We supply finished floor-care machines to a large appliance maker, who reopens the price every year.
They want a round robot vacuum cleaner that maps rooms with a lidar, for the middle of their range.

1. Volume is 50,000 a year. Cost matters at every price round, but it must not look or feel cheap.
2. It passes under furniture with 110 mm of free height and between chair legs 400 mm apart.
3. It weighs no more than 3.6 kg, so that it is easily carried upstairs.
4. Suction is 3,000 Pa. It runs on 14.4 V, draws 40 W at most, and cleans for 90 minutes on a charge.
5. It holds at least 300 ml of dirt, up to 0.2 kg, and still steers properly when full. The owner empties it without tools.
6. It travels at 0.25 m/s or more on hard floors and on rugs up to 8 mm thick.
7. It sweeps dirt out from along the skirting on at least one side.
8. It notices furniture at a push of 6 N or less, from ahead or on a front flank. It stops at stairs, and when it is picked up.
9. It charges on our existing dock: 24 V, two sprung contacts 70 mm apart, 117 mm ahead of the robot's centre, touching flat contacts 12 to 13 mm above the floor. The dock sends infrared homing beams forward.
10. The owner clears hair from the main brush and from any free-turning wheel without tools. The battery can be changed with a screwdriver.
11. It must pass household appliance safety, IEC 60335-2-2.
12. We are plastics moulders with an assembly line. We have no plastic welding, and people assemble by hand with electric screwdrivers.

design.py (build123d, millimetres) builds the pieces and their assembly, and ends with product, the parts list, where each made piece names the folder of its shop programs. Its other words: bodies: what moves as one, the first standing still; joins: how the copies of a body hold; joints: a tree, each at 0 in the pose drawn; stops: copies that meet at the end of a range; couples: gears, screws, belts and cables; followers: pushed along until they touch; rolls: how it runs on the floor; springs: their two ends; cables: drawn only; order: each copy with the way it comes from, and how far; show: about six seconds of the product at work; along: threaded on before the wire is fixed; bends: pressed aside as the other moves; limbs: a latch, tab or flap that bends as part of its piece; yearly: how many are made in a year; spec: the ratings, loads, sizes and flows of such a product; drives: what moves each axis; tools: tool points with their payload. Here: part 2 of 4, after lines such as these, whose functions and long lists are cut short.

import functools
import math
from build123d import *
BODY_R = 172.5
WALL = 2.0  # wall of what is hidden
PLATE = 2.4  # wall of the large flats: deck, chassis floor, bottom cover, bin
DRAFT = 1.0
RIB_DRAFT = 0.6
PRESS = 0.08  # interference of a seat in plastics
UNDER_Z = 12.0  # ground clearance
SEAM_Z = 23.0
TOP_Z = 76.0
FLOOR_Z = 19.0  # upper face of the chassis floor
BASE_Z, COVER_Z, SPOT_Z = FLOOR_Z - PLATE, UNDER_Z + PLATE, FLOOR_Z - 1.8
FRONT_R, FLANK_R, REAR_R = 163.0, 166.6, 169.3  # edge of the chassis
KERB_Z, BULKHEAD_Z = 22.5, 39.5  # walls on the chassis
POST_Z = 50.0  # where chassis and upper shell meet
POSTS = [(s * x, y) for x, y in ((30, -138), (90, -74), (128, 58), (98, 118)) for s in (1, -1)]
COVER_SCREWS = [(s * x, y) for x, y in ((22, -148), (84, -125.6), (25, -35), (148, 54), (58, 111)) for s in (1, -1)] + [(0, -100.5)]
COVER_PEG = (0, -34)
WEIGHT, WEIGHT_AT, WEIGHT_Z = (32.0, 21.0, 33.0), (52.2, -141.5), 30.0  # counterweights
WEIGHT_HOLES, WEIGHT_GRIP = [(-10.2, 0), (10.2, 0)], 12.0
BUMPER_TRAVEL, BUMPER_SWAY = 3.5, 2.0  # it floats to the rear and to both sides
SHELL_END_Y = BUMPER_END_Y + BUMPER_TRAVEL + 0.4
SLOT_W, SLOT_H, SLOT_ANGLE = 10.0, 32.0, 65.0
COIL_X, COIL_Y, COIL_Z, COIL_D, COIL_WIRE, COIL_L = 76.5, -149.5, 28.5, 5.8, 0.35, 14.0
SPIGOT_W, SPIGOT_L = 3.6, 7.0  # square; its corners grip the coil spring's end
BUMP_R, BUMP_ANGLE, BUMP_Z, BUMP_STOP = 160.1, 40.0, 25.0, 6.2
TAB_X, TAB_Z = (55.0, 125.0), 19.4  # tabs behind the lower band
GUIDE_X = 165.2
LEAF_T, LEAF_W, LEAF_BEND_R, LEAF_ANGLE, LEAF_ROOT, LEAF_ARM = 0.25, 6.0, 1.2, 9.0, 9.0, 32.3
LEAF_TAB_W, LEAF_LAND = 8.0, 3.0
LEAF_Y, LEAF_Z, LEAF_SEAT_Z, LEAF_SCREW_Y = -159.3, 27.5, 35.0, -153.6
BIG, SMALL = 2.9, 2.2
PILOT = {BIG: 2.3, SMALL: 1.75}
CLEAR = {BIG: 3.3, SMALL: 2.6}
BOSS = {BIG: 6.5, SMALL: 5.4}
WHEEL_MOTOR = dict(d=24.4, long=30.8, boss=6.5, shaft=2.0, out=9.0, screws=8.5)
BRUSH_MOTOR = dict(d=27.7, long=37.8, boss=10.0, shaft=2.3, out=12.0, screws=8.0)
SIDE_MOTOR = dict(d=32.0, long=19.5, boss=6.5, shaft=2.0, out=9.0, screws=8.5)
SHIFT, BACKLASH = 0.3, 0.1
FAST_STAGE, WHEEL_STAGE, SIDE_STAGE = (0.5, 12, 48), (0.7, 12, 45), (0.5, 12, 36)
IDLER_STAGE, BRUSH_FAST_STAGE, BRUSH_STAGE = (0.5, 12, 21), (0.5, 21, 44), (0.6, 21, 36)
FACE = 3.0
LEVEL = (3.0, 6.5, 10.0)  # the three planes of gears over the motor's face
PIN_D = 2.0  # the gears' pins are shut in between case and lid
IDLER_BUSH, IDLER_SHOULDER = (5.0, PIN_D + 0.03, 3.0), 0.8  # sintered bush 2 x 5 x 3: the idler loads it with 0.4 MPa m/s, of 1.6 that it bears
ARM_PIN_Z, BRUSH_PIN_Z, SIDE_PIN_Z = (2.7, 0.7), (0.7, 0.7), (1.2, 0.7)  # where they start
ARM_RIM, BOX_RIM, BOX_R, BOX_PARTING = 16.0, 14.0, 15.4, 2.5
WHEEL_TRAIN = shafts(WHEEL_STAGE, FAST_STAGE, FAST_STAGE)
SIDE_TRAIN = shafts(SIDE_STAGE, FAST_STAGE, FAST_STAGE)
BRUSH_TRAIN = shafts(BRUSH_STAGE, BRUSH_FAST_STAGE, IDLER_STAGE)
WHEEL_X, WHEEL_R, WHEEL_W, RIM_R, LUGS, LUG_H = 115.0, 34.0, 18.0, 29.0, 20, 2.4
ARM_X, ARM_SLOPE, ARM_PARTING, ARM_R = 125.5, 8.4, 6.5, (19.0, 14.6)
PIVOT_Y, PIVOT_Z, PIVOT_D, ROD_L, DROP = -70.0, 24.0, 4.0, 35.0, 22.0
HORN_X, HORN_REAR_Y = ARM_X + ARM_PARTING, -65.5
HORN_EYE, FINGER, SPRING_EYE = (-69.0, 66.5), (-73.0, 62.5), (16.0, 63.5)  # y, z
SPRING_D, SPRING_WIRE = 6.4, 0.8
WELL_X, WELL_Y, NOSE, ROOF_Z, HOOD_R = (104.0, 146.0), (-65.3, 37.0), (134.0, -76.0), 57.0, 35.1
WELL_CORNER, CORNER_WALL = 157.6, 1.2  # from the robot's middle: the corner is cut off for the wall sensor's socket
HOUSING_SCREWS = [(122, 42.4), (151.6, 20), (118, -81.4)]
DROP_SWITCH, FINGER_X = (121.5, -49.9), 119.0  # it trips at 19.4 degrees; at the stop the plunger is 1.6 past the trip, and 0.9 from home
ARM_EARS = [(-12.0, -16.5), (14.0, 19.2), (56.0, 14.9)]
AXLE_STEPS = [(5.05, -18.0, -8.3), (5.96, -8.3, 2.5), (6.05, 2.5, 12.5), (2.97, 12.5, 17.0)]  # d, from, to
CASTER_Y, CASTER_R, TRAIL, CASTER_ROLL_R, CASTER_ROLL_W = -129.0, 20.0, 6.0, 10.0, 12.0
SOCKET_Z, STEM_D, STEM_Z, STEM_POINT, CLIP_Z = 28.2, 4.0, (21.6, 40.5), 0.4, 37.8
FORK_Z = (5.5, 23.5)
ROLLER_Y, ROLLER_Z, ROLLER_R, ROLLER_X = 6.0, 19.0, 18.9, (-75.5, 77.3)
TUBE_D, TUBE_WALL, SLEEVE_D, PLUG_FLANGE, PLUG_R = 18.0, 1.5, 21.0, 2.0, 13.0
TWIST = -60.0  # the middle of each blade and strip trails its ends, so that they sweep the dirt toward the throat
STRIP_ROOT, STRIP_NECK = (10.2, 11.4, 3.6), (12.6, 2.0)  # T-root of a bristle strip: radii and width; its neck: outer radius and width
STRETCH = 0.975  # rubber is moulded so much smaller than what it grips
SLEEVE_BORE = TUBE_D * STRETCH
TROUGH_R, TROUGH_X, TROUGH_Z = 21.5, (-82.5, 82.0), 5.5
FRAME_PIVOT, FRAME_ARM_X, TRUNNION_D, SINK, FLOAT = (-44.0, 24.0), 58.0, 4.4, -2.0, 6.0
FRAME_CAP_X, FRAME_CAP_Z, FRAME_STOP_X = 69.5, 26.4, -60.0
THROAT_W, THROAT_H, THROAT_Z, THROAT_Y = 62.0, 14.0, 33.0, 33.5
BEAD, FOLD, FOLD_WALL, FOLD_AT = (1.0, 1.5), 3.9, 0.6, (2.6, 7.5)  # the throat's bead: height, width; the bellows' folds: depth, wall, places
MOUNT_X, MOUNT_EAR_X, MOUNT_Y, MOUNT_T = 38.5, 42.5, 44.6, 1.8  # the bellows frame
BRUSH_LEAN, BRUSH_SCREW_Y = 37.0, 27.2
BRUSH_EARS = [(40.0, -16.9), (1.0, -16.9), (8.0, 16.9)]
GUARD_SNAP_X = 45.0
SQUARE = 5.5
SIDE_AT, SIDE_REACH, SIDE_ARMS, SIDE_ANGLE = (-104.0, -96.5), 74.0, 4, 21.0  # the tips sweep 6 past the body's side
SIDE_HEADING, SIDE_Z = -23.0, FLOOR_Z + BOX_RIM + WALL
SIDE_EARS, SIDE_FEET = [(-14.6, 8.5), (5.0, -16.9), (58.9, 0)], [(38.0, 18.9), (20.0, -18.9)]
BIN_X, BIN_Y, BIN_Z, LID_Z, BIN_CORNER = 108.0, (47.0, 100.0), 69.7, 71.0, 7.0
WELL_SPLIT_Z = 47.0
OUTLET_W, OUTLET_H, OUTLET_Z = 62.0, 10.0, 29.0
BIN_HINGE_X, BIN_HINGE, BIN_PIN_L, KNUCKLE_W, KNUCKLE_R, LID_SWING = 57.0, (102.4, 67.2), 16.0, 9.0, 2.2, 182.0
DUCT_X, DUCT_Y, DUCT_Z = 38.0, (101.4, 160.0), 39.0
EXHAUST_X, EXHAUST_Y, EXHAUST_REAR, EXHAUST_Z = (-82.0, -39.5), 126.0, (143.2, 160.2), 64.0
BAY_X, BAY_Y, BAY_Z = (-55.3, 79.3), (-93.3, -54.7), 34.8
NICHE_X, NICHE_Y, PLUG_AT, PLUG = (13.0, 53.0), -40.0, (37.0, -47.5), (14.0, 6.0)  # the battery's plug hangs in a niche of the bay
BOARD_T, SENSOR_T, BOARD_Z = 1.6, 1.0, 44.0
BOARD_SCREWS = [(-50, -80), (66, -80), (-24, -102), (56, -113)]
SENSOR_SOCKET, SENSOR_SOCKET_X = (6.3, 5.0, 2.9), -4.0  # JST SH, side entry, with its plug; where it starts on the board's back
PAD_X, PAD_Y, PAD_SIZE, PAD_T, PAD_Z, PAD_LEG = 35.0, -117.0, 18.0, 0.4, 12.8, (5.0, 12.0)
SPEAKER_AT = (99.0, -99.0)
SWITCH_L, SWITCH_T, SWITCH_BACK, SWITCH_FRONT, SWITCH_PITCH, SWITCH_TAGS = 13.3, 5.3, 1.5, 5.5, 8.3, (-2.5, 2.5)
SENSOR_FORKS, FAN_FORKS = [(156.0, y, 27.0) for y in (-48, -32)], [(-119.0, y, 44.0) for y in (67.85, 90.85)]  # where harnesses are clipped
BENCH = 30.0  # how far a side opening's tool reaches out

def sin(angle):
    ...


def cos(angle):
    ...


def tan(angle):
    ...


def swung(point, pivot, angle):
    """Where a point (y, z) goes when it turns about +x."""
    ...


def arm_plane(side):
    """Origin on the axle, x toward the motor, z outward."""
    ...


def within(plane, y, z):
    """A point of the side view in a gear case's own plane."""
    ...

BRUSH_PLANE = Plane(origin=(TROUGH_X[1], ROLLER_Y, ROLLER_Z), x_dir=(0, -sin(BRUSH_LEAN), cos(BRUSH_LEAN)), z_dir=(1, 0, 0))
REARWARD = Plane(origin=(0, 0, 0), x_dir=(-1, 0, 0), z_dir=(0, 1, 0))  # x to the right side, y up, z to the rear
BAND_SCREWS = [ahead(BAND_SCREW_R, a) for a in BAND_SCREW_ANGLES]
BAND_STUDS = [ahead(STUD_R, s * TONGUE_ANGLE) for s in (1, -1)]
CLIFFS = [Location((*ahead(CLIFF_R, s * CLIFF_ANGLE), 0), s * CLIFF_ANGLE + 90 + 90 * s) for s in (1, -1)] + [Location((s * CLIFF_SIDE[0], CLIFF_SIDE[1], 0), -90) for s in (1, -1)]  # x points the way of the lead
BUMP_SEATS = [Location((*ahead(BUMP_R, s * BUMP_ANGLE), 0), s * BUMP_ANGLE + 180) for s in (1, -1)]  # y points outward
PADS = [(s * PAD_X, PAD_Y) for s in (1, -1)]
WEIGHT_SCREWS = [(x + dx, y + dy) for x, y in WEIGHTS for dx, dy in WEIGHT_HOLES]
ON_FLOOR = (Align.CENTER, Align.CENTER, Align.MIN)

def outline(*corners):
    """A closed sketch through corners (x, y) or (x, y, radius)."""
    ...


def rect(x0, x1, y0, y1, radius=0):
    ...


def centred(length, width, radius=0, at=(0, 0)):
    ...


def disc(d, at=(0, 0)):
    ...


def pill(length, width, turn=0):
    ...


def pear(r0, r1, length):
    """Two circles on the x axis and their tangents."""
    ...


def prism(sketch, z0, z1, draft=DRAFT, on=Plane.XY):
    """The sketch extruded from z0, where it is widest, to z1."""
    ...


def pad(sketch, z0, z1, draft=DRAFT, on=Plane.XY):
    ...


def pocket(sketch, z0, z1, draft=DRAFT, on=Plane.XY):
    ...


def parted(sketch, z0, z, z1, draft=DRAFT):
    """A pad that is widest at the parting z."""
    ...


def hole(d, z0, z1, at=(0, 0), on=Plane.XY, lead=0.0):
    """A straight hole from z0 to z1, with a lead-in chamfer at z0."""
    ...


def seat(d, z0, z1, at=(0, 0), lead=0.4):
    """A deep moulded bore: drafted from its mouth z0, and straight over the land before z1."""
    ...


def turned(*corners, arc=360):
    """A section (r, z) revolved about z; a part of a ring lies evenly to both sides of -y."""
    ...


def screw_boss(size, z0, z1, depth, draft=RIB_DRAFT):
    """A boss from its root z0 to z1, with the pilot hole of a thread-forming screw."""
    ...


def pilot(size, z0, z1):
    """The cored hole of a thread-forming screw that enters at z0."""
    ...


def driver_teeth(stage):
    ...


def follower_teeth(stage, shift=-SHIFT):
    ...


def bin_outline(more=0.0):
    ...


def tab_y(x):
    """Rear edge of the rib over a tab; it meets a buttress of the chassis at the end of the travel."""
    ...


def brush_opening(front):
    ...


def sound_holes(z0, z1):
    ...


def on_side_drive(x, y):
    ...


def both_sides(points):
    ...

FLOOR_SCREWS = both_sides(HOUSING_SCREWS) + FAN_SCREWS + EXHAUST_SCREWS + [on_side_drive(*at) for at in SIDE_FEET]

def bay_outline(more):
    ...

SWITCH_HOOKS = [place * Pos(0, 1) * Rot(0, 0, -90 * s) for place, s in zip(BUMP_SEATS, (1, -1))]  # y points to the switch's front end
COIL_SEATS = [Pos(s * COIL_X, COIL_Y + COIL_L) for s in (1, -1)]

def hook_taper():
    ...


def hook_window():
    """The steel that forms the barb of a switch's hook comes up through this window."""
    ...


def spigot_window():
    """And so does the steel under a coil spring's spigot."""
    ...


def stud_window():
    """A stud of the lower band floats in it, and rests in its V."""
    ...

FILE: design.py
def make_chassis():
    gone = Mode.SUBTRACT
    with BuildPart() as chassis:
        # floor and kerbs
        pad(disc(2 * FRONT_R), BASE_Z, FLOOR_Z, 0)
        add([prism(disc(2 * r), BASE_Z, FLOOR_Z, 0) & prism(rect(-200, 200, y, 200), BASE_Z, FLOOR_Z, 0) for r, y in ((FLANK_R, -30), (REAR_R, SHELL_END_Y + 0.5))])
        kerb = [(FRONT_R - WALL, FLOOR_Z), (FRONT_R, FLOOR_Z), (FRONT_R - 0.05, KERB_Z), (FRONT_R - WALL + 0.1, KERB_Z)]
        add([turned(*kerb, arc=arc).rotate(Axis.Z, middle) for middle, arc in ((0, 45), (54, 8), (-54, 8))])
        rear_wall = turned((REAR_R - PLATE, FLOOR_Z), (REAR_R, FLOOR_Z), (REAR_R - 0.4, BULKHEAD_Z - 0.6), (REAR_R - 0.9, BULKHEAD_Z), (REAR_R - PLATE + 0.25, BULKHEAD_Z), arc=170).rotate(Axis.Z, 180)
        add(rear_wall - prism(rect(EXHAUST_X[0] - 3, EXHAUST_X[1] + 2, EXHAUST_Y, BODY_R), BULKHEAD_Z, KERB_Z + 2))  # notched for the exhaust
        add([prism(rect(s * (GUIDE_X - 2.4), s * GUIDE_X, -20, 8), FLOOR_Z, 64, 0.5) for s in (1, -1)])  # they end the bumper's sway, behind its end gaps
        # ribs
        paired = [(109.5, 153.4, 67, 68.7), (109.5, 140.4, 90, 91.7), (114, 115.7, 91, 122), (157, 158.7, -2, 38)]
        tall = [rect(s * x0, s * x1, y0, y1) for x0, x1, y0, y1 in paired for s in (1, -1)]
        tall += [rect(82, 83.7, 101.5, 145.8), rect(65, 66.7, 101.5, 154.2), rect(44, 101.8, 132, 133.7), rect(-83.7, -82, 101.5, 121)]
        add([prism(rib, FLOOR_Z, BULKHEAD_Z - 1, 0.5) for rib in tall])
        low = [centred(1.6, 26.5, at=(x, -40.2)) for x in (-40, -12, 12, 40)] + [centred(1.6, 22, at=(x, -105.5)) for x in (-10, 10)]
        low += [centred(81.6, 1.6, at=(0, -27.4)), rect(67, 68.6, -132, -94.5), rect(10, 80, -101.6, -100)]
        add([prism(rib, FLOOR_Z, SOCKET_Z + 1.5, RIB_DRAFT) for rib in low])
        # battery bay
        pad(bay_outline(WALL), FLOOR_Z, BAY_Z + WALL, RIB_DRAFT)
        pocket(bay_outline(0), BASE_Z, BAY_Z, RIB_DRAFT)
        pocket(centred(PLUG[0] + 2.8, PLUG[1] + 0.3, at=PLUG_AT), BAY_Z + WALL, BAY_Z, 0)
        # caster socket, with the seat of the leaf spring
        leaf_seat = [rect(-8, 8, LEAF_Y - 0.05, LEAF_Y + WALL)] + [rect(s * 5.4, s * 7, LEAF_Y + 1, CASTER_Y - CASTER_R) for s in (1, -1)]
        add([prism(wall, FLOOR_Z, SOCKET_Z + WALL, RIB_DRAFT) for wall in leaf_seat])
        with Locations((0, CASTER_Y)):
            pad(disc(2 * CASTER_R + 3 + 2 * WALL), FLOOR_Z, SOCKET_Z + WALL)
            pocket(disc(2 * CASTER_R + 3), BASE_Z, SOCKET_Z)
            pad(disc(STEM_D + 4.6), SOCKET_Z + WALL, CLIP_Z - 0.2)
            hole(STEM_D + 0.2, SOCKET_Z, CLIP_Z, lead=0.4)
            hole(STEM_D + 0.2, CLIP_Z - 0.2, CLIP_Z - 1, lead=0.15)  # closes the grip ring at a pull
        with Locations((0, LEAF_SCREW_Y)):
            screw_boss(SMALL, FLOOR_Z, LEAF_SEAT_Z, 8)
            pocket(disc(2.6), BASE_Z, LEAF_SEAT_Z - 9.6)
        # lower half of the bin's well, notched for the bellows frame and the fan duct
        with BuildPart(mode=Mode.ADD):
            pad(bin_outline(0.3 + WALL), FLOOR_Z, WELL_SPLIT_Z, 0.5)
            pocket(bin_outline(0.3), WELL_SPLIT_Z, FLOOR_Z, 0.5)
            pocket(centred(2 * MOUNT_X + 1.4, 12, at=(0, BIN_Y[0])), WELL_SPLIT_Z, FLOOR_Z)
            pocket(centred(2 * DUCT_X + 2, 12, at=(0, BIN_Y[1])), WELL_SPLIT_Z, FLOOR_Z)
        x, y = MOUNT_EAR_X + 0.2, MOUNT_Y - MOUNT_T - 0.05
        slot = [(x - 3, y - WALL), (x + WALL, y - WALL), (x + WALL, MOUNT_Y + 1), (x, MOUNT_Y + 1), (x, y), (x - 3, y)]
        add([prism(outline(*[(s * u, v) for u, v in slot]), FLOOR_Z, WELL_SPLIT_Z - 5, 0.5) for s in (1, -1)])  # slots for the bellows frame's ears
        with Locations(*both_sides([(BIN_HINGE_X, BIN_Y[0])])):  # ribs that keep the bin back on its gasket
            pad(rect(-0.9, 0.9, -1.2, 0.45), FLOOR_Z, WELL_SPLIT_Z - 7, RIB_DRAFT)
        with Locations((0, MOUNT_Y), (0, sum(BIN_Y) / 2), (0, DUCT_Y[1] + 2.6), *both_sides([(WELL_X[0] - WALL, 0)])):  # room for the gate scars of bellows frame, bin, fan duct and wheel housings
            pocket(disc(8), FLOOR_Z, FLOOR_Z - 0.6, 30)
        # forks that clip the harnesses
        for x, y, z in FAN_FORKS + [(s * x, y, z) for x, y, z in SENSOR_FORKS for s in (1, -1)]:
            pad(centred(7, 2.2, at=(x, y)), FLOOR_Z, z + 3, 0.5)
            pocket(centred(3.2, 4, at=(x, y)), z + 3, z - 1.7, 0.5)
        # hollow posts for the upper shell
        with Locations(*POSTS):
            pad(disc(11.4), FLOOR_Z, POST_Z + 0.8, RIB_DRAFT)
            pocket(disc(7.4), BASE_Z, POST_Z - WALL, RIB_DRAFT)
            pocket(disc(BOSS[BIG] + 0.9), POST_Z + 0.8, POST_Z, 30)
            hole(CLEAR[BIG], POST_Z - WALL, POST_Z)
        # bosses
        for at in BOARD_SCREWS:
            root = BAY_Z + WALL if at[1] > BAY_Y[0] else FLOOR_Z
            with Locations(at):
                screw_boss(BIG, root, BOARD_Z, 8.5)
                if root == FLOOR_Z:
                    pocket(disc(3.4), BASE_Z, BOARD_Z - 10.2)
        with Locations(*COVER_SCREWS):
            pad(disc(BOSS[BIG]), FLOOR_Z, FLOOR_Z + 6.5)
            pilot(BIG, BASE_Z, FLOOR_Z + 6.5)
        with Locations(COVER_PEG):
            pad(disc(6), BASE_Z, PAD_Z, 2)
            pocket(disc(3), FLOOR_Z, PAD_Z + 2.5, 2)
        # seats of the brush frame's trunnions
        pivot_y, pivot_z = FRAME_PIVOT
        for s in (1, -1):
            pad(rect(s * (FRAME_ARM_X + 1.9), s * (FRAME_ARM_X + 4.7), pivot_y - 5, pivot_y + 5), FLOOR_Z, FRAME_CAP_Z, RIB_DRAFT)
            pocket(centred(8, TRUNNION_D + 0.35, at=(s * (FRAME_ARM_X + 3), pivot_y)), FRAME_CAP_Z, pivot_z - TRUNNION_D / 2 - 0.05, RIB_DRAFT)
        with Locations((FRAME_CAP_X, pivot_y), (-FRAME_CAP_X, pivot_y)):
            screw_boss(BIG, FLOOR_Z, FRAME_CAP_Z, FRAME_CAP_Z - BASE_Z)
        # seats of the bumper's springs, each with a spigot
        with Locations(*COIL_SEATS):
            half = SPIGOT_W / 2
            pad(rect(-5.2, 5.2, -3, 1.9), BASE_Z, COIL_Z + 4, RIB_DRAFT)
            pocket(rect(-3.6, 3.6, -5, 0.04), COIL_Z + 4, FLOOR_Z, RIB_DRAFT)
            pad(outline((half, 0.5), (half, 1 - SPIGOT_L), (half - 1, -SPIGOT_L), (1 - half, -SPIGOT_L), (-half, 1 - SPIGOT_L), (-half, 0.5)), COIL_Z - half, COIL_Z + half, RIB_DRAFT)
            add(spigot_window(), mode=gone)
            pocket(rect(-half - 0.7, half + 0.7, -2 * SPIGOT_L, -2), BASE_Z, FLOOR_Z, 0)
        # pedestals of its switches, each between a hook and a buttress
        for place, s in zip(BUMP_SEATS, (1, -1)):
            with Locations(place):
                pad(rect(-10.6, 10.6, -2, BUMP_STOP - 0.3, 1), BASE_Z, FLOOR_Z, 0)
                pad(rect(-s * 5.6, s * 4.6, -1.4, 1.4), BASE_Z, BUMP_Z, RIB_DRAFT)
                pad(rect(-s * 8, -s * 10.2, -3, BUMP_STOP), BASE_Z, BUMP_Z + SWITCH_T, 0.5)
                with Locations((SWITCH_PITCH / 2, 0), (-SWITCH_PITCH / 2, 0)):
                    switch_peg(BUMP_Z)
        with Locations(*SWITCH_HOOKS):
            end, barb = SWITCH_L / 2, BUMP_Z + SWITCH_T + 0.1
            hook = outline((end, FLOOR_Z), (end + 1.8, FLOOR_Z), (end + 1.4, barb + 2.4), (end + 0.5, barb + 2.4), (end - 0.6, barb + 0.5), (end - 0.6, barb), (end, barb))
            add(prism(hook, -4, 4, 0, Plane.YZ) & hook_taper())
            add(hook_window(), mode=gone)
        # buttresses that end the bumper's travel
        for x in TAB_X:
            face = tab_y(x) + BUMPER_TRAVEL - (SEAM_Z - BASE_Z) * tan(0.5)
            tee = [(-3, 0), (3, 0), (3, 2.2), (1, 2.2), (1, 8.5), (-1, 8.5), (-1, 2.2), (-3, 2.2)]
            add([prism(outline(*[(s * x + u, face + v) for u, v in tee]), BASE_Z, WEIGHT_Z - 0.6, 0.5) for s in (1, -1)])
        # seats of the counterweights
        with Locations(*WEIGHT_SCREWS):
            pad(rect(-0.85, 0.85, 0, 9), FLOOR_Z, WEIGHT_Z, RIB_DRAFT)
            screw_boss(BIG, FLOOR_Z, WEIGHT_Z, 9.5)
        # ribs that shut in the arms' rods, and the tongue that the fan duct's foot seals on
        rod_ends = [(WELL_X[0] + NOSE[0]) / 2 + s * (ROD_L / 2 + 1.6) for s in (1, -1)]
        add([prism(centred(1.7, 5.4, at=(s * x, PIVOT_Y - 1.5)), FLOOR_Z, PIVOT_Z + 3) for x in rod_ends for s in (1, -1)])
        add(prism(duct_outline(WALL + 0.1), FLOOR_Z, FLOOR_Z + 3) - prism(duct_outline(WALL + 1.4), FLOOR_Z + 3, FLOOR_Z))
        # speaker's ring, pedestals of the charging pads, rims of the cliff sensors
        with Locations(SPEAKER_AT):
            add(turned((SPEAKER_D / 2 + 0.1, FLOOR_Z), (SPEAKER_D / 2 + 1.6, FLOOR_Z), (SPEAKER_D / 2 + 1.5, FLOOR_Z + 3), (SPEAKER_D / 2 + 0.3, FLOOR_Z + 3)))
            pocket(disc(SPEAKER_D - 2 * SPEAKER_RIM), FLOOR_Z, FLOOR_Z - 0.8, 30)
        sound_holes(BASE_Z, FLOOR_Z)
        with Locations(*PADS):
            pad(centred(PAD_SIZE + 5, PAD_SIZE + 5, 2), BASE_Z, PAD_Z)
            pocket(centred(PAD_SIZE + 1, PAD_SIZE + 1, 1), FLOOR_Z, PAD_Z + WALL)
            add([prism(rect(-PAD_LEG[0] / 2 - 0.3, PAD_LEG[0] / 2 + 0.3, s * PAD_SIZE / 2, s * (PAD_SIZE / 2 + 1.2)), FLOOR_Z, PAD_Z, 0.5) for s in (1, -1)], mode=gone)
        with Locations(*CLIFFS):
            pad(centred(24, 15, 2.5), BASE_Z, COVER_Z + 0.5, 0)
            pocket(centred(21.2, 12.2, 1.2), BASE_Z, UNDER_Z, 0)
            pocket(centred(24.2, 4), BASE_Z, UNDER_Z, 0)  # room for the lens's gate scar
            pocket(rect(SENSOR_SOCKET_X - 0.7, 7.5, -3.2, 3.2, 1), BASE_Z, FLOOR_Z, 0)  # for the socket and its lead
        # openings
        add([prism(rect(s * (WELL_X[0] - 0.5), s * (WELL_X[1] + 0.5), WELL_Y[0] - 0.5, WELL_Y[1] + 0.5, 2), BASE_Z, FLOOR_Z, 0) for s in (1, -1)], mode=gone)
        pocket(brush_opening(ROLLER_Y - TROUGH_R - 9.5), BASE_Z, FLOOR_Z, 0)
        with Locations(*BAND_SCREWS):  # the bumper's lugs float in notches
            pocket(rect(-BUMPER_SWAY - 3.1, BUMPER_SWAY + 3.1, -8, BUMPER_TRAVEL + 3.1, 3), KERB_Z, BASE_Z)
        with Locations(*BAND_STUDS):
            pocket(stud_window(), BASE_Z, FLOOR_Z, 0)
        hole(16.2, FLOOR_Z, BASE_Z, SIDE_AT, lead=0.5)
        with Locations(*[on_side_drive(*at) for at in SIDE_EARS]):
            hole(5, BASE_Z, FLOOR_Z)
        with Locations(*FLOOR_SCREWS):
            hole(CLEAR[BIG], BASE_Z, FLOOR_Z)
            hole(6.2, BASE_Z, SPOT_Z)
    return chassis.part


def weight_outline():
    x, y = WEIGHT[0] / 2, WEIGHT[1] / 2
    return outline((x, y, 1), (-x, y, 1), (-x, 3 - y, 1), (7 - x, -y, 3), (x - 7, -y, 3), (x, 3 - y, 1))


def weight_notches():
    """Room for the screws' heads, open to the ends."""
    return [Pos(x + math.copysign(5, x), y) * pill(16.2, 6.2) for x, y in WEIGHT_HOLES]


def make_counterweight():
    # two of them bring the centre of mass 13 ahead of the axle, so that the caster stays loaded with a full bin
    with BuildPart() as weight:
        pad(weight_outline(), 0, WEIGHT[2], 0)
        with Locations(*WEIGHT_HOLES):
            hole(CLEAR[BIG], 0, WEIGHT_GRIP)
        for notch in weight_notches():
            pocket(notch, WEIGHT[2], WEIGHT_GRIP, 0)
    return weight.part


def switch_peg(z):
    add(turned((0, z), (1.02, z), (1.02, z + 4.6), (0.7, z + 5), (0, z + 5)))


# ---------------------------------------------------------------- gear cases and gears
def case_walls(radii, train, rim, parting, ears):
    parted(pear(*radii, train[-1]), 0, parting, rim)
    with Locations(*ears):
        screw_boss(SMALL, parting, rim, rim - parting)


def case_room(radii, train, rim, motor, heights, pins):
    """Hollows a gear case, and gives it the seats of its two pins and of its motor."""
    pocket(pear(radii[0] - WALL, radii[1] - WALL, train[-1]), rim, WALL)
    for x, height, start in zip(train[1:3], heights, pins):
        pad(disc(4.4, (x, 0)), WALL, height - 0.2, 2)
        hole(PIN_D - 0.02, height - 0.2, start, (x, 0), lead=0.3)
    hole(motor["boss"] + 0.1, 0, WALL, (train[-1], 0), lead=0.3)
    with Locations(*motor_screws(train, motor)):
        hole(2.8, 0, WALL)


def motor_screws(train, motor):
    return [(train[-1], s * motor["screws"]) for s in (1, -1)]


def case_lid(radii, train, rim, ears, heights, pins):
    """A flat lid, which the two gear pins locate; it carries their far ends."""
    pad(pear(radii[0] - 0.2, radii[1] - 0.2, train[-1]), rim, rim + WALL, 0)
    with Locations(*ears):
        pad(disc(BOSS[SMALL]), rim, rim + WALL, 0)
        hole(CLEAR[SMALL], rim, rim + WALL)
    for x, height, start in zip(train[1:3], heights, pins):
        if height + 0.3 < rim:
            pad(disc(4.4, (x, 0)), rim, height + 0.3, 2)
        if start > WALL - 0.8:
            pad(disc(5, (x, 0)), rim + WALL, rim + start + 1.1, 3)
        hole(PIN_D + 0.05, min(height + 0.3, rim), rim + start + 0.2, (x, 0), lead=0.3)


def pinion(shaft):
    with BuildPart() as gear:
        pad(driver_teeth(FAST_STAGE), LEVEL[0] - 0.6, LEVEL[1], 0)
        hole(shaft - PRESS, LEVEL[0] - 0.6, LEVEL[1], lead=0.25)
    return gear.part


def make_pinion():
    return pinion(WHEEL_MOTOR["shaft"])


def make_brush_pinion():
    return pinion(BRUSH_MOTOR["shaft"])


def compound_gear(wheel, small, top):
    with BuildPart() as gear:
        pad(wheel, 0, FACE, 0)
        pad(small, FACE, top, 0)
        hole(PIN_D + 0.15, 0, top, lead=0.3)
    return gear.part


FIRST_GEAR_H, SECOND_GEAR_H, BRUSH_GEAR_H = 7.0, 9.2, 8.7


def make_first_gear():
    return compound_gear(follower_teeth(FAST_STAGE), driver_teeth(FAST_STAGE), FIRST_GEAR_H)


def make_second_gear():
    return compound_gear(follower_teeth(FAST_STAGE), driver_teeth(WHEEL_STAGE), SECOND_GEAR_H)


def make_brush_gear():
    return compound_gear(follower_teeth(BRUSH_FAST_STAGE, SHIFT), driver_teeth(BRUSH_STAGE), BRUSH_GEAR_H)


def make_idler_gear():
    with BuildPart() as gear:
        pad(follower_teeth(IDLER_STAGE), 0, FACE + IDLER_SHOULDER, 0)
        hole(IDLER_BUSH[0] - PRESS, FACE + IDLER_SHOULDER, IDLER_SHOULDER, lead=0.3)
        hole(IDLER_BUSH[0] - 1.4, 0, FACE)
    return gear.part


def make_wheel_gear():
    top = ARM_RIM - 0.7
    with BuildPart() as gear:
        pad(follower_teeth(WHEEL_STAGE), LEVEL[2] + 0.4, top, 0)
        pocket(disc(24), top, LEVEL[2] + 2.5, 3)
        pad(disc(10.4), LEVEL[2] + 0.4, WALL + 0.3)
        seat(6, WALL + 0.3, LEVEL[2] + 2.5)
    return gear.part


def make_brush_output_gear():
    top = LEVEL[1] + 5
    with BuildPart() as gear:
        pad(follower_teeth(BRUSH_STAGE), LEVEL[1], top, 0)
        pad(disc(10.5), LEVEL[1], WALL + 0.5)
        add(turned((0, -3.5), (4.7, -3.5), (5 + PRESS / 2, -3.1), (5 + PRESS / 2, WALL + 0.5), (0, WALL + 0.5)))  # seat of the 6800 bearing
        pocket(disc(15), top, LEVEL[1] + 2.2, 3)
        pocket(disc(5.6), LEVEL[1] + 2.2, 5.2, 3)
        pocket(centred(SQUARE + 0.3, SQUARE + 0.3), -3.5, 3.2, 0.5)
    return gear.part


def make_side_output_gear():
    top, shoulder, end = BOX_RIM - 0.2, SIDE_Z - 12, SIDE_Z - 7.5
    with BuildPart() as gear:
        pad(Rot(0, 0, SIDE_ANGLE - SIDE_HEADING) * follower_teeth(SIDE_STAGE), LEVEL[2], top, 0)
        add(turned((0, top), (3.96, top), (3.96, top + 7.6), (3.7, shoulder), (0, shoulder)))
        pad(centred(SQUARE, SQUARE, 0.6), shoulder, end, 0.5)
        pocket(disc(4.2), LEVEL[2], shoulder - 2.6)
        hole(PILOT[SMALL], end, shoulder - 1.4)
    return gear.part


# ---------------------------------------------------------------- wheel modules
PIVOT_MIDDLE = (WELL_X[0] + NOSE[0]) / 2 - ARM_X


def make_left_arm():
    side_view = lambda y, z: within(arm_plane(1), y, z)
    pivot, inward = side_view(PIVOT_Y, PIVOT_Z), WELL_X[0] - 0.3 - ARM_X
    horn = [(PIVOT_Y - 4.4, PIVOT_Z), (PIVOT_Y - 5.2, 69.8), (HORN_REAR_Y, 69.8), (HORN_REAR_Y, 52), (-50, 44), (-45, 31), (PIVOT_Y + 1, PIVOT_Z - 3.6)]
    with BuildPart() as arm:
        case_walls(ARM_R, WHEEL_TRAIN, ARM_RIM, ARM_PARTING, [])
        pad(outline(*[(*side_view(*p), 2 if p[1] > 50 else 0) for p in horn]), ARM_PARTING - 1.5, ARM_PARTING + 1.5, 0)
        with Locations(*ARM_EARS):
            screw_boss(SMALL, ARM_PARTING, ARM_RIM, ARM_RIM - ARM_PARTING + 1.5)
        with Locations(pivot):
            parted(disc(9), inward, ARM_PARTING, NOSE[0] + 0.3 - ARM_X, 0.5)
            for end in (inward, NOSE[0] + 0.3 - ARM_X):
                seat(PIVOT_D + 0.15, end, PIVOT_MIDDLE)
        pad(disc(3.4, side_view(*FINGER)), ARM_PARTING - 1.5, FINGER_X - ARM_X)  # works the drop switch
        hole(2.4, 0, ARM_RIM, side_view(*HORN_EYE))
        pad(disc(14.4), 0, -8)
        case_room(ARM_R, WHEEL_TRAIN, ARM_RIM, WHEEL_MOTOR, LEVEL[1::-1], ARM_PIN_Z)
        seat(10 - PRESS, WALL, -8)  # sintered bush 6 x 10 x 10
    return arm.part


def make_left_arm_lid():
    with BuildPart() as lid:
        case_lid(ARM_R, WHEEL_TRAIN, ARM_RIM, ARM_EARS, (LEVEL[1] + SECOND_GEAR_H, LEVEL[0] + FIRST_GEAR_H), ARM_PIN_Z)
        pad(disc(9.4), ARM_RIM, ARM_RIM - 3.2, 2)
        hole(6 - PRESS / 2, ARM_RIM - 3.2, ARM_RIM + 0.8, lead=0.3)  # sintered bush 3 x 6 x 4, shut in by the axle
        hole(3.6, ARM_RIM, ARM_RIM + WALL)
    return lid.part


def mirrored(part, plane):
    with BuildPart() as other:
        add(mirror(part, plane, mode=Mode.PRIVATE))
    return other.part


def make_right_arm():
    return mirrored(make_left_arm(), Plane.XZ)


def make_right_arm_lid():
    return mirrored(make_left_arm_lid(), Plane.XZ)


AXLE_CHAMFER = 0.3


def axle_profile():
    """(radius, z) from the wheel's end to the lid's. The seats of hub and gear are knurled, which raises them 0.15 a side more."""
    points = [(d / 2, z) for d, *ends in AXLE_STEPS for z in ends]
    r0, z0 = points[0]
    broken = lambda r, z: [(r, z - AXLE_CHAMFER), (r - AXLE_CHAMFER, z)]
    return [(r0 - AXLE_CHAMFER, z0), (r0, z0 + AXLE_CHAMFER), *points[1:-3], *broken(*points[-3]), points[-2], *broken(*points[-1])]


def make_axle():
    profile = axle_profile()
    with BuildPart() as axle:
        add(turned((0, profile[0][1]), *profile, (0, profile[-1][1])))
    return axle.part


def make_wheel_hub():
    half = WHEEL_W / 2
    with BuildPart() as hub:
        pad(disc(2 * RIM_R), -half, half, 0.5)
        pocket(disc(2 * RIM_R - 2 * WALL), half, WALL - half)
        pad(disc(10), WALL - half, AXLE_STEPS[0][2] + ARM_X - WHEEL_X)
        with PolarLocations(0, 6):
            pad(rect(4, RIM_R - 1.5, -0.7, 0.7), WALL - half, 0)
        with PolarLocations(RIM_R - 0.3, 6, 30):  # keys for the tyre
            pad(disc(2.8), -half, half, 0.5)
        seat(5, AXLE_STEPS[0][2] + ARM_X - WHEEL_X, 1.3 - half, lead=0.3)
    return hub.part


def make_tyre():
    half, root = WHEEL_W / 2, WHEEL_R - LUG_H
    with BuildPart() as tyre:
        pad(disc(2 * root), -half, half, 0)
        for row, end in enumerate((half, -half)):  # two staggered rows of lugs
            lug = prism(outline((root - 0.5, -3.2), (WHEEL_R + 0.4, -2.3), (WHEEL_R + 0.4, 2.3), (root - 0.5, 3.2)), 0, end, 0) & prism(disc(2 * WHEEL_R), -half, half, 0)
            with PolarLocations(0, LUGS, row * 180 / LUGS):
                add(lug)
        pocket(disc(2 * RIM_R * STRETCH), -half, half, 0.5)
        with PolarLocations(RIM_R - 0.3, 6, 30):
            pocket(disc(2.8), -half, half, 0.5)
    return tyre.part


def well_outline(more, corner_more):
    (x0, x1), (y0, y1), r, reach = WELL_X, WELL_Y, more + 1, WELL_CORNER + corner_more
    corner = [(x1 + more, ((x1 + more) * sin(SLOT_ANGLE) - reach) / cos(SLOT_ANGLE)), ((reach + (y0 - more) * cos(SLOT_ANGLE)) / sin(SLOT_ANGLE), y0 - more)]
    return outline((x0 - more, y1 + more, r), (x1 + more, y1 + more, r), *corner, (NOSE[0] + more, y0 - more, 1), (NOSE[0] + more, NOSE[1] - more, r), (x0 - more, NOSE[1] - more, r))


def motor_notch():
    """The motor swings in this notch of the housing's inner wall."""
    return prism(rect(WELL_X[0] - 7, WELL_X[0] + 4, -65.1, -28.6), FLOOR_Z, ROOF_Z - 1.7, 3)


def housing_bores():
    """Holes along x: the arm's rod, and the spring's eye."""
    return [prism(disc(PIVOT_D - 0.04, (PIVOT_Y, PIVOT_Z)), WELL_X[0] - BENCH, WELL_X[0] + 1, 0, Plane.YZ),
            prism(disc(PIVOT_D - 0.04, (PIVOT_Y, PIVOT_Z)), NOSE[0] - 1, WELL_X[1] + BENCH, 0, Plane.YZ),
            prism(disc(2.4, SPRING_EYE), HORN_X - 2, WELL_X[1] + BENCH, 0, Plane.YZ)]


def make_left_wheel_housing():
    lean, top = (ROOF_Z - FLOOR_Z) * tan(DRAFT), ROOF_Z + WALL
    barrel = lambda r, z: prism(disc(2 * r, (0, WHEEL_R)), 90, 140, 0, Plane.YZ) & prism(rect(80, 150, -50, 50), z, TOP_Z, 0)
    hood = lambda more: prism(rect(WELL_X[0] - lean - more, ARM_X + 0.7 + more, -45, 45), FLOOR_Z, TOP_Z)
    stop = PIVOT_Y + (HORN_REAR_Y - PIVOT_Y) / cos(DROP) + (top - PIVOT_Z) * tan(DROP)  # the horn meets the end of its slot
    with BuildPart() as housing:
        pad(well_outline(lean + WALL, lean + CORNER_WALL), FLOOR_Z, top)
        add(hood(WALL) & barrel(HOOD_R + WALL, top - 1))
        with Locations(*HOUSING_SCREWS):
            pad(disc(BOSS[BIG] + 0.6), FLOOR_Z, FLOOR_Z + 10.5)
            pilot(BIG, FLOOR_Z, FLOOR_Z + 10.5)
        pocket(well_outline(lean, lean), FLOOR_Z, ROOF_Z)
        add(hood(0) & barrel(HOOD_R, ROOF_Z - 1), mode=Mode.SUBTRACT)
        add(motor_notch(), mode=Mode.SUBTRACT)
        pad(rect(ARM_X + 1, WELL_X[1] + 1, 0.6, 2.4), ROOF_Z, WHEEL_R + ARM_R[0], 2)  # the arm's upper stop
        slot = [(HORN_X + 1.9, NOSE[1] + 0.3), (HORN_X + 1.9, stop), (HORN_X - 1.9, stop), (HORN_X - 1.9, FINGER[0] + 2.4), (FINGER_X - 1, FINGER[0] + 2.4), (FINGER_X - 1, NOSE[1] + 0.3)]
        pocket(outline(*slot), top, ROOF_Z, 0)
        pad(rect(HORN_X - 1.3, HORN_X + 1.3, SPRING_EYE[0] - 3, WELL_Y[1] + 1), top, SPRING_EYE[1] + 3.2)
        with Locations(*[(DROP_SWITCH[0] + s * SWITCH_PITCH / 2, DROP_SWITCH[1]) for s in (1, -1)]):
            switch_peg(top)
        add(housing_bores(), mode=Mode.SUBTRACT)
    return housing.part


def make_right_wheel_housing():
    return mirrored(make_left_wheel_housing(), Plane.YZ)


SPRING_L = math.dist(HORN_EYE, SPRING_EYE) - 2 * 3.6


def coil(d, wire, length):
    with BuildPart() as spring:
        Cylinder(d / 2, length, align=ON_FLOOR)
        Cylinder(d / 2 - wire, length, align=ON_FLOOR, mode=Mode.SUBTRACT)
    return spring.part


def make_wheel_spring():
    return coil(SPRING_D, SPRING_WIRE, SPRING_L)


def make_bumper_spring():
    return coil(COIL_D, COIL_WIRE, COIL_L)

def make_leaf_spring():
    """Origin in the middle of its rear face."""
    r, t, a = LEAF_BEND_R, LEAF_T, LEAF_ANGLE
    foot, shelf = LEAF_W / 2, LEAF_SEAT_Z - LEAF_Z
    bend = lambda radius, angle: (LEAF_ROOT + radius * sin(angle), -t - r + radius * cos(angle))
    tip = lambda radius: (bend(radius, a)[0] + LEAF_ARM * cos(a), bend(radius, a)[1] - LEAF_ARM * sin(a))
    with BuildPart() as leaf:
        with BuildSketch():
            with BuildLine():
                for radius in (r, r + t):
                    Line((0, radius - t - r), bend(radius, 0))
                    ThreePointArc(bend(radius, 0), bend(radius, a / 2), bend(radius, a))
                    Line(bend(radius, a), tip(radius))
                Line(tip(r), tip(r + t))
                mirror(about=Plane.YZ)
            make_face()
        extrude(amount=foot, both=True)
        reach = LEAF_SCREW_Y - LEAF_Y + LEAF_LAND
        pad(outline((-t, 0), (0, 0), (0, shelf, r), (reach, shelf), (reach, shelf + t), (-t, shelf + t, r + t)), -LEAF_TAB_W / 2, LEAF_TAB_W / 2, 0, Plane.YZ)
        hole(CLEAR[SMALL], shelf - 1, shelf + 1, (0, LEAF_SCREW_Y - LEAF_Y))
    return leaf.part


# ---------------------------------------------------------------- caster
def caster_bores():
    return [prism(disc(3 - PRESS, (TRAIL, CASTER_ROLL_R)), s * (CASTER_ROLL_W / 2 - 0.5), s * BENCH * 2, 0, Plane.YZ) for s in (1, -1)]


def make_caster_fork():
    (foot, rim), half = FORK_Z, CASTER_ROLL_W / 2 + 0.5
    bowl = turned((0, foot), (CASTER_R - 1.2, foot, 9), (CASTER_R, rim), (0, rim))
    with BuildPart() as fork:
        add(bowl)
        add(turned((0, foot + 1.8), (CASTER_R - 2.9, foot + 1.8, 7.2), (CASTER_R - 1.8, rim), (0, rim)) - prism(rect(-half - 2.7, half + 2.7, TRAIL - CASTER_ROLL_R - 2.9, CASTER_R + 4, 3), foot, rim, 0.5), mode=Mode.SUBTRACT)
        pocket(rect(-half, half, TRAIL - CASTER_ROLL_R - 0.9, TRAIL + CASTER_ROLL_R + 0.9, 2), foot, STEM_Z[0], 0.5)
        pad(disc(8), rim, SOCKET_Z)
        hole(STEM_D - 0.05, STEM_Z[0], SOCKET_Z, lead=0.3)
        add(caster_bores(), mode=Mode.SUBTRACT)
    return fork.part


def make_caster_roller():
    half, r = CASTER_ROLL_W / 2, CASTER_ROLL_R
    with BuildPart() as roller:
        with BuildSketch(Plane.XZ):
            with BuildLine():
                ThreePointArc((r - 1.6, -half), (r, 0), (r - 1.6, half))
                Polyline((r - 1.6, half), (1.9, half), (1.58, half - 0.3), (1.58, -half), (r - 1.6, -half))
            make_face()
        revolve(axis=Axis.Z)
        add([turned((3.4, s * half), (r - 3.2, s * half), (r - 3.4, s * 1.1), (3.6, s * 1.1)) for s in (1, -1)], mode=Mode.SUBTRACT)
    return roller.part


STEM_HEAD, CLIP_GROOVE = (7.0, 1.3), (3.2, 0.65)


def make_caster_stem():
    r, (foot, top), groove = STEM_D / 2, STEM_Z, CLIP_GROOVE[0] / 2
    with BuildPart() as stem:
        add(turned((0, foot - STEM_HEAD[1]), (STEM_HEAD[0] / 2, foot - STEM_HEAD[1], 0.3), (STEM_HEAD[0] / 2, foot), (r, foot), (r, CLIP_Z), (groove, CLIP_Z),
                   (groove, CLIP_Z + CLIP_GROOVE[1]), (r, CLIP_Z + CLIP_GROOVE[1]), (r, top - STEM_POINT), (r - STEM_POINT, top), (0, top)))
    return stem.part


# ---------------------------------------------------------------- main brush
TROUGH_HALF, TROUGH_TOP = TROUGH_R + 2.5, ROLLER_Z + TROUGH_R + WALL
BRUSH_SCREWS = [(ROLLER_Y + s * BRUSH_SCREW_Y, FRAME_PIVOT[1]) for s in (1, -1)]
CAP_SIZE, CAP_L, CHANNEL_X = 12.0, 14.5, -99.6
THROAT_OUT, REST_Y = (THROAT_W + 4, THROAT_H + 4.2), 41.5


def trough_section():
    half = [(TROUGH_HALF - 0.3, TROUGH_Z, 0), (TROUGH_HALF, FRAME_PIVOT[1], 0), (TROUGH_HALF - 0.3, TROUGH_TOP, 18)]
    return outline(*[(ROLLER_Y + y, z, r) for y, z, r in half], *[(ROLLER_Y - y, z, r) for y, z, r in half[::-1]])


def trough_room():
    top = TROUGH_TOP - WALL
    section = outline((ROLLER_Y - TROUGH_R - 0.3, TROUGH_Z), (ROLLER_Y + TROUGH_R + 0.3, TROUGH_Z), (ROLLER_Y + TROUGH_R - 0.2, top, 16), (ROLLER_Y - TROUGH_R + 0.2, top, 16))
    return prism(section, TROUGH_X[0] - 1, TROUGH_X[1], 0, Plane.YZ) & prism(rect(TROUGH_X[0] - 0.2, 100, -50, 60), TROUGH_Z, TROUGH_TOP, 0.5)


def throat_passage():
    return prism(centred(THROAT_W + 0.4, THROAT_H + 0.4, 2, (0, THROAT_Z)), THROAT_Y + BENCH, ROLLER_Y + 4, 0.5, REARWARD)


def brush_screw_holes():
    return [prism(disc(PILOT[BIG], at), TROUGH_X[1], TROUGH_X[1] - 9, RIB_DRAFT, Plane.YZ) for at in BRUSH_SCREWS]


def make_brush_frame():
    pivot_y, parting = FRAME_PIVOT
    with BuildPart() as frame:
        parted(rect(TROUGH_X[0] - 2.3, 100, -50, 60), TROUGH_Z, parting, TROUGH_TOP + 1, 0.5)
        add(prism(trough_section(), -100, TROUGH_X[1], 0, Plane.YZ), mode=Mode.INTERSECT)
        parted(rect(CHANNEL_X, TROUGH_X[0], ROLLER_Y - 8.3, ROLLER_Y + 8.3, 1), TROUGH_Z, parting, ROLLER_Z + CAP_SIZE / 2 + 0.2 + WALL, 0.5)  # channel of the idle cap
        pad(rect(-THROAT_OUT[0] / 2, THROAT_OUT[0] / 2, ROLLER_Y + 4, THROAT_Y), parting, parting + THROAT_OUT[1], 0.5)
        parted(rect(-THROAT_OUT[0] / 2 - BEAD[0], THROAT_OUT[0] / 2 + BEAD[0], THROAT_Y - BEAD[1], THROAT_Y), parting - BEAD[0], parting, parting + THROAT_OUT[1] + BEAD[0], 0.5)  # bead for the bellows
        for s in (1, -1):
            parted(centred(3, ROLLER_Y - TROUGH_R - pivot_y + 2.5, at=(s * FRAME_ARM_X, (ROLLER_Y - TROUGH_R + pivot_y - 3.5) / 2)), parting - 3.5, parting, parting + 3.5)
            add(prism(disc(TRUNNION_D, FRAME_PIVOT), s * FRAME_ARM_X, s * (FRAME_CAP_X - 3.7), 0, Plane.YZ))
            parted(rect(s * 62, s * 66, ROLLER_Y + TROUGH_HALF - 1.5, REST_Y), swung((REST_Y, FLOOR_Z), FRAME_PIVOT, -SINK)[1], parting, parting + 3.5)  # rests on the chassis when the robot is lifted
            pad(rect(s * GUARD_SNAP_X - 5, s * GUARD_SNAP_X + 5, ROLLER_Y - TROUGH_HALF - 2, ROLLER_Y + TROUGH_HALF + 2), parting, parting - 2.2, 0)  # ledges for the guard
        lugs = [prism(rect(TROUGH_X[1] - 10.5, 100, ROLLER_Y - BRUSH_SCREW_Y - 3, ROLLER_Y + BRUSH_SCREW_Y + 3), parting, parting + s * 3, 0) for s in (1, -1)]
        add([lug & prism(rect(0, TROUGH_X[1], -50, 60), 0, 50, 0) for lug in lugs])
        add([trough_room(), throat_passage(), *brush_screw_holes()], mode=Mode.SUBTRACT)
        pocket(rect(CHANNEL_X + 1.6, TROUGH_X[0] + 2, ROLLER_Y - CAP_SIZE / 2 - 0.3, ROLLER_Y + CAP_SIZE / 2 + 0.3), TROUGH_Z, ROLLER_Z + CAP_SIZE / 2 + 0.2, 0.5)
    return frame.part


def make_brush_gear_case():
    side_view = Plane(BRUSH_PLANE.location.inverse() * Plane.YZ.offset(TROUGH_X[1]).location)
    with BuildPart() as case:
        case_walls((BOX_R, BOX_R), BRUSH_TRAIN, BOX_RIM, BOX_PARTING, BRUSH_EARS)
        pad(trough_section(), 0, BOX_PARTING, 0, side_view)  # closes the trough
        pad(centred(2 * BRUSH_SCREW_Y + 6.4, 6.4, 3, (ROLLER_Y, FRAME_PIVOT[1])), 0, BOX_PARTING, 0, side_view)
        for at in BRUSH_SCREWS:
            hole(CLEAR[BIG], 0, BOX_PARTING, at, side_view)
        case_room((BOX_R, BOX_R), BRUSH_TRAIN, BOX_RIM, BRUSH_MOTOR, LEVEL[:1] * 2, BRUSH_PIN_Z)
        pad(disc(23), WALL + 0.5, -3.7)
        hole(19 - PRESS, WALL + 0.5, -2.5, lead=0.3)  # seat of the 6800 bearing
        hole(15, 0, -3.7)
    return case.part


def make_brush_gear_lid():
    with BuildPart() as lid:
        case_lid((BOX_R, BOX_R), BRUSH_TRAIN, BOX_RIM, BRUSH_EARS, (LEVEL[0] + BRUSH_GEAR_H, LEVEL[0] + FACE + IDLER_SHOULDER), BRUSH_PIN_Z)
        add(turned((7.8, BOX_RIM), (9.2, BOX_RIM), (9.1, LEVEL[1] + 5.4), (7.9, LEVEL[1] + 5.4)))  # thrust ring of the output gear
    return lid.part


def make_pivot_cap():
    """Origin on its screw; x points to the trunnion."""
    reach = FRAME_CAP_X - FRAME_ARM_X - 2
    with BuildPart() as cap:
        pad(rect(-3.5, reach, -6.8, 6.8, 1.5), 0, WALL, 0)
        add([prism(rect(reach - 4.5, reach - 1.5, s * 5.2, s * 6.8), 0, -2.5, 0) for s in (1, -1)])  # straddle the seat
        hole(CLEAR[BIG], 0, WALL)
    return cap.part


TUBE_X = (ROLLER_X[0] + PLUG_FLANGE, ROLLER_X[1] - PLUG_FLANGE)
TUBE_L = TUBE_X[1] - TUBE_X[0]


def make_roller_tube():
    return coil(TUBE_D, TUBE_WALL, TUBE_L)


def chevron(section):
    """The section twisted one way to the roller's middle, and back again."""
    half = Solid.extrude_linear_with_rotation(section.rotate(Axis.Z, -TWIST / 2), (0, 0, 0), (0, 0, TUBE_L / 2), TWIST)
    return [half, half.mirror(Plane.XY.offset(TUBE_L / 2))]


def strip_section(more, tip, wide):
    """A bristle strip across: its T-root, its neck, and the bristles out to the radius tip."""
    (r0, r1, root), (r2, neck) = STRIP_ROOT, STRIP_NECK
    half = [(r0 - more, root / 2 + more), (r1 + more, root / 2 + more), (r1 + more, neck / 2 + more), (r2 + 0.5, neck / 2 + more), (tip, wide / 2)]
    return outline(*half, *[(r, -y) for r, y in half[::-1]])


def make_blade_sleeve():
    top = STRIP_NECK[0]
    with BuildPart() as sleeve:
        pad(disc(SLEEVE_D), 0, TUBE_L, 0)
        for turn in (0, 180):
            add(chevron(rect(SLEEVE_D / 2 - 0.8, ROLLER_R, -0.6, 0.6).rotate(Axis.Z, turn + 90)))
            # a ridge with a T-slot for a bristle strip; the plugs' flanges close its ends
            add(chevron(outline((TUBE_D / 2 - 0.5, -5.2), (top, -2.8), (top, 2.8), (TUBE_D / 2 - 0.5, 5.2)).rotate(Axis.Z, turn)))
            add(chevron(strip_section(0.02, top + 2, 3).rotate(Axis.Z, turn)), mode=Mode.SUBTRACT)
        hole(SLEEVE_BORE, 0, TUBE_L)
    return sleeve.part


def make_bristle_strip():
    with BuildPart() as strip:
        add(chevron(strip_section(0, ROLLER_R - 0.1, 3.2)))
    return strip.part


def roller_plug():
    """z = 0 is the tube's end; the seat goes into the tube, toward -z."""
    r = TUBE_D / 2 - TUBE_WALL - 0.1
    add(turned((0, PLUG_FLANGE), (PLUG_R, PLUG_FLANGE), (PLUG_R, 0), (r, 0), (r, -6.4), (r - 0.5, -7), (r - 1.6, -7), (r - 1.8, 0), (0, 0)))


def make_drive_plug():
    with BuildPart() as plug:
        roller_plug()
        pad(centred(SQUARE, SQUARE, 0.6), PLUG_FLANGE, PLUG_FLANGE + 7, 0.5)
        chamfer(plug.faces().sort_by(Axis.Z)[-1].edges(), 0.4)
        pocket(disc(2.6), 0, PLUG_FLANGE + 5)
    return plug.part


def make_idle_plug():
    with BuildPart() as plug:
        roller_plug()
        pad(disc(6.6), 0, -8)
        hole(3 - PRESS, PLUG_FLANGE, PLUG_FLANGE - 8.5, lead=0.3)
    return plug.part


def make_idle_cap():
    with BuildPart() as cap:
        pad(centred(CAP_SIZE, CAP_SIZE, 2), 0, CAP_L, 0.5)
        pocket(centred(CAP_SIZE - 3.6, CAP_SIZE - 3.6, 1), CAP_L, 5)
        hole(7 - PRESS, 0, 3.5, lead=0.3)  # seat of the 683 bearing
        hole(5.4, 0, 5)
    return cap.part


GUARD_Z, BARB_Z, BARB, BARB_RAMP = TROUGH_Z - WALL, FRAME_PIVOT[1] + 0.05, 0.7, 35.0  # a pull of 30 N takes the guard off
GUARD_ARMS = [Location((x, ROLLER_Y), turn) for x in (GUARD_SNAP_X, -GUARD_SNAP_X) for turn in (0, 180)]
GUARD_X = (TROUGH_X[0] - 2, TROUGH_X[1] - 0.3)
RAMP_FOOT = (ROLLER_Y - TROUGH_HALF - 0.6, GUARD_Z)  # a skid at 45 degrees, across the whole guard and up into the bottom cover
RAMP_TIP = (RAMP_FOOT[0] - (UNDER_Z + 0.2 - GUARD_Z), UNDER_Z + 0.2)


def under_ramp():
    return prism(outline(RAMP_FOOT, RAMP_TIP, (RAMP_TIP[0] - 2, RAMP_TIP[1]), (RAMP_TIP[0] - 2, GUARD_Z)), GUARD_X[0] - 2, GUARD_X[1] + 2, 0, Plane.YZ)


def tab_taper():
    return prism(rect(-5.4, 5.4, TROUGH_HALF + 0.1, 40), GUARD_Z, BARB_Z + 4, 3)


def barb_window():
    """The steel that forms a barb comes up through this window."""
    ledge = TROUGH_HALF + 2
    ramp = [(y, BARB_Z + (ledge - y) * tan(BARB_RAMP)) for y in (ledge + 0.15, ledge - BARB)]
    return tab_taper() & prism(outline((0, GUARD_Z), (ledge + 0.35, GUARD_Z), *ramp, (0, ramp[1][1])), -8, 8, 0, Plane.YZ)


def make_brush_guard():
    arm, cap_end = TROUGH_HALF + 2.2, ROLLER_X[0] - 1 - CAP_L
    with BuildPart() as guard:
        (y, z), rear = RAMP_TIP, ROLLER_Y + TROUGH_HALF - 0.3
        pad(outline(RAMP_FOOT, (rear, GUARD_Z), (rear, TROUGH_Z), (ROLLER_Y - TROUGH_HALF, TROUGH_Z), (y + 1.3, z + 1.3), (y, z + 1.3), RAMP_TIP), *GUARD_X, 0, Plane.YZ)
        add(prism(rect(*GUARD_X, y - 2, rear + 2), TROUGH_Z, z + 2) + prism(rect(*GUARD_X, y - 2, rear + 2), TROUGH_Z, GUARD_Z, 0), mode=Mode.INTERSECT)
        pad(rect(CHANNEL_X + 0.2, TROUGH_X[0], ROLLER_Y - 8, ROLLER_Y + 8, 1), GUARD_Z, TROUGH_Z, 0)
        pocket(rect(ROLLER_X[0] + 1, ROLLER_X[1] - 1, ROLLER_Y - 14.5, ROLLER_Y + 14.5, 2), GUARD_Z, TROUGH_Z, 0)
        add([prism(rect(-78, 76, ROLLER_Y + s * (TROUGH_R - 1.3), ROLLER_Y + s * TROUGH_R), TROUGH_Z, TROUGH_Z + 2.5, 3) for s in (1, -1)])
        # ribs that carry the idle cap and keep the roller on its square
        add([prism(centred(1.5, 10, at=(x, ROLLER_Y)), TROUGH_Z, ROLLER_Z - CAP_SIZE / 2 - 0.1) for x in (cap_end + 3, cap_end + 10)])
        pad(outline(*[(cap_end - 0.2 - x, ROLLER_Y + y) for x, y in ((0, -5), (0, 5), (1.6, 5), (1.6, 0.8), (5, 0.8), (5, -0.8), (1.6, -0.8), (1.6, -5))]), TROUGH_Z, ROLLER_Z + 3, RIB_DRAFT)
        with Locations(*GUARD_ARMS):
            pad(rect(-7.4, 7.4, TROUGH_HALF - 3, arm + 1.8), GUARD_Z, TROUGH_Z, 0)
            tab = outline((arm - 0.2 - BARB, TROUGH_Z), (arm + 1.6, TROUGH_Z), (arm + 1.3, BARB_Z + 3.4), (arm + 0.5, BARB_Z + 3.4), (arm - 0.2 - BARB, BARB_Z + 0.9))
            add(prism(tab, -6, 6, 0, Plane.YZ) & tab_taper())
            add(barb_window(), mode=Mode.SUBTRACT)
        add(under_ramp(), mode=Mode.SUBTRACT)
    return guard.part


LIP_SECTION = [(0, 0), (1.2, -3.2), (2.2, -3.2), (1.6, -0.9), (7, -0.9), (7, 0)]
LIP_L = 150.0


def make_brush_lip():
    with BuildPart() as lip:
        pad(outline(*LIP_SECTION), -LIP_L / 2, LIP_L / 2, 0, Plane.YZ)
    return lip.part


# The bellows and its frame: z runs to the rear from the throat's end
MOUNT_Z = (MOUNT_Y - THROAT_Y, MOUNT_Y + MOUNT_T - THROAT_Y)
CUFF_GRIP = 0.4  # all round: 2 % of stretch
CUFF_Z, LIP_Z = -BEAD[1] - 1.8, BIN_Y[0] + 0.7 - THROAT_Y


def round_throat(more):
    return centred(THROAT_OUT[0] + 2 * more, THROAT_OUT[1] + 2 * more, max(more, 0) + 0.5)


def folds(depth, crest):
    return [prism(round_throat(depth), z + s * crest / 2, z + s * (crest / 2 + FOLD / tan(62)), 62) for z in FOLD_AT for s in (1, -1)]


def bellows_passage():
    """Its cuff is stretched over the throat, and has a groove for the bead."""
    with BuildPart() as passage:
        pad(centred(*[size - 2 * CUFF_GRIP for size in THROAT_OUT]), CUFF_Z, -BEAD[1], 0)
        pad(centred(THROAT_OUT[0] + 2 * BEAD[0], THROAT_OUT[1] + 2 * BEAD[0], 0.5), -BEAD[1], 0, 0)
        pad(round_throat(0), 0, LIP_Z, 0)
        add(folds(FOLD, 0))
    return passage.part


def make_bellows():
    # 40 Shore A: its two thin folds follow the brush frame's whole float with 4 N
    with BuildPart() as bellows:
        pad(round_throat(FOLD_WALL), 0, MOUNT_Z[0], 0)
        pad(round_throat(BEAD[0] + 1.2), CUFF_Z, 0.8, 0)
        add(folds(FOLD + FOLD_WALL, FOLD_WALL) + [prism(round_throat(FOLD + FOLD_WALL), z - FOLD_WALL / 2, z + FOLD_WALL / 2, 0) for z in FOLD_AT])
        # it is buttoned into its frame, between a flange and the lip that seals on the bin, which is bevelled to let the bin by
        pad(round_throat(2.6), MOUNT_Z[0] - 1, MOUNT_Z[0], 0)
        pad(round_throat(1.2), *MOUNT_Z, 0)
        pad(round_throat(3), MOUNT_Z[1], LIP_Z, 45)
        add(bellows_passage(), mode=Mode.SUBTRACT)
    return bellows.part


def make_bellows_frame():
    """Its ears stand in slots of the chassis, and the upper shell holds it down."""
    foot, top = [z - FRAME_PIVOT[1] - THROAT_OUT[1] / 2 for z in (FLOOR_Z, WELL_SPLIT_Z + 0.1)]
    with BuildPart() as frame:
        pad(rect(-MOUNT_X, MOUNT_X, foot, top, 1), *MOUNT_Z, 0)
        add([prism(rect(s * (MOUNT_X - 2.2), s * MOUNT_EAR_X, foot, top, 1), MOUNT_Z[0], MOUNT_Z[0] - MOUNT_T, 0) for s in (1, -1)])
        pocket(round_throat(1.05), *MOUNT_Z, 0)
    return frame.part


# ---------------------------------------------------------------- side brush drive
def make_side_gear_case():
    with BuildPart() as case:
        case_walls((BOX_R, BOX_R), SIDE_TRAIN, BOX_RIM, BOX_PARTING, SIDE_EARS)
        for x, y in SIDE_FEET:
            pad(centred(2.4, 5, at=(x, math.copysign(BOX_R, y))), BOX_PARTING, BOX_RIM - 0.5, RIB_DRAFT)
            with Locations((x, y)):
                screw_boss(BIG, BOX_PARTING, BOX_RIM + WALL, BOX_RIM + WALL - BOX_PARTING)
        case_room((BOX_R, BOX_R), SIDE_TRAIN, BOX_RIM, SIDE_MOTOR, LEVEL[1::-1], SIDE_PIN_Z)
    return case.part


def make_side_gear_lid():
    with BuildPart() as lid:
        case_lid((BOX_R, BOX_R), SIDE_TRAIN, BOX_RIM, SIDE_EARS, (LEVEL[1] + FIRST_GEAR_H, LEVEL[0] + FIRST_GEAR_H), SIDE_PIN_Z)
        pad(disc(15.9), BOX_RIM + WALL, BOX_RIM + 8)
        hole(12 - PRESS, BOX_RIM, BOX_RIM + 8, lead=0.4)  # sintered bush 8 x 12 x 8
    return lid.part


# ---------------------------------------------------------------- bin and air
def bin_window(side):
    """The air's way through the front (-1) or the rear wall (1)."""
    y, air = BIN_Y[side > 0], centred(OUTLET_W, OUTLET_H, 2, (0, OUTLET_Z)) if side > 0 else centred(THROAT_W, THROAT_H, 2, (0, THROAT_Z))
    return prism(air, y + side * BENCH * 2, y - side * 3.6, 0, REARWARD)


def hinge_steel(d):
    """The pins that form the bores of the lid's hinges, each on a shank from the bin's end."""
    bore = lambda size, x0, x1, s: prism(disc(size, BIN_HINGE), s * x0, s * x1, 0, Plane.YZ)
    return [bore(d, BIN_HINGE_X - BIN_PIN_L / 2, BIN_X, s) + bore(4, BIN_HINGE_X + BIN_PIN_L / 2, BIN_X + BENCH, s) for s in (1, -1)]
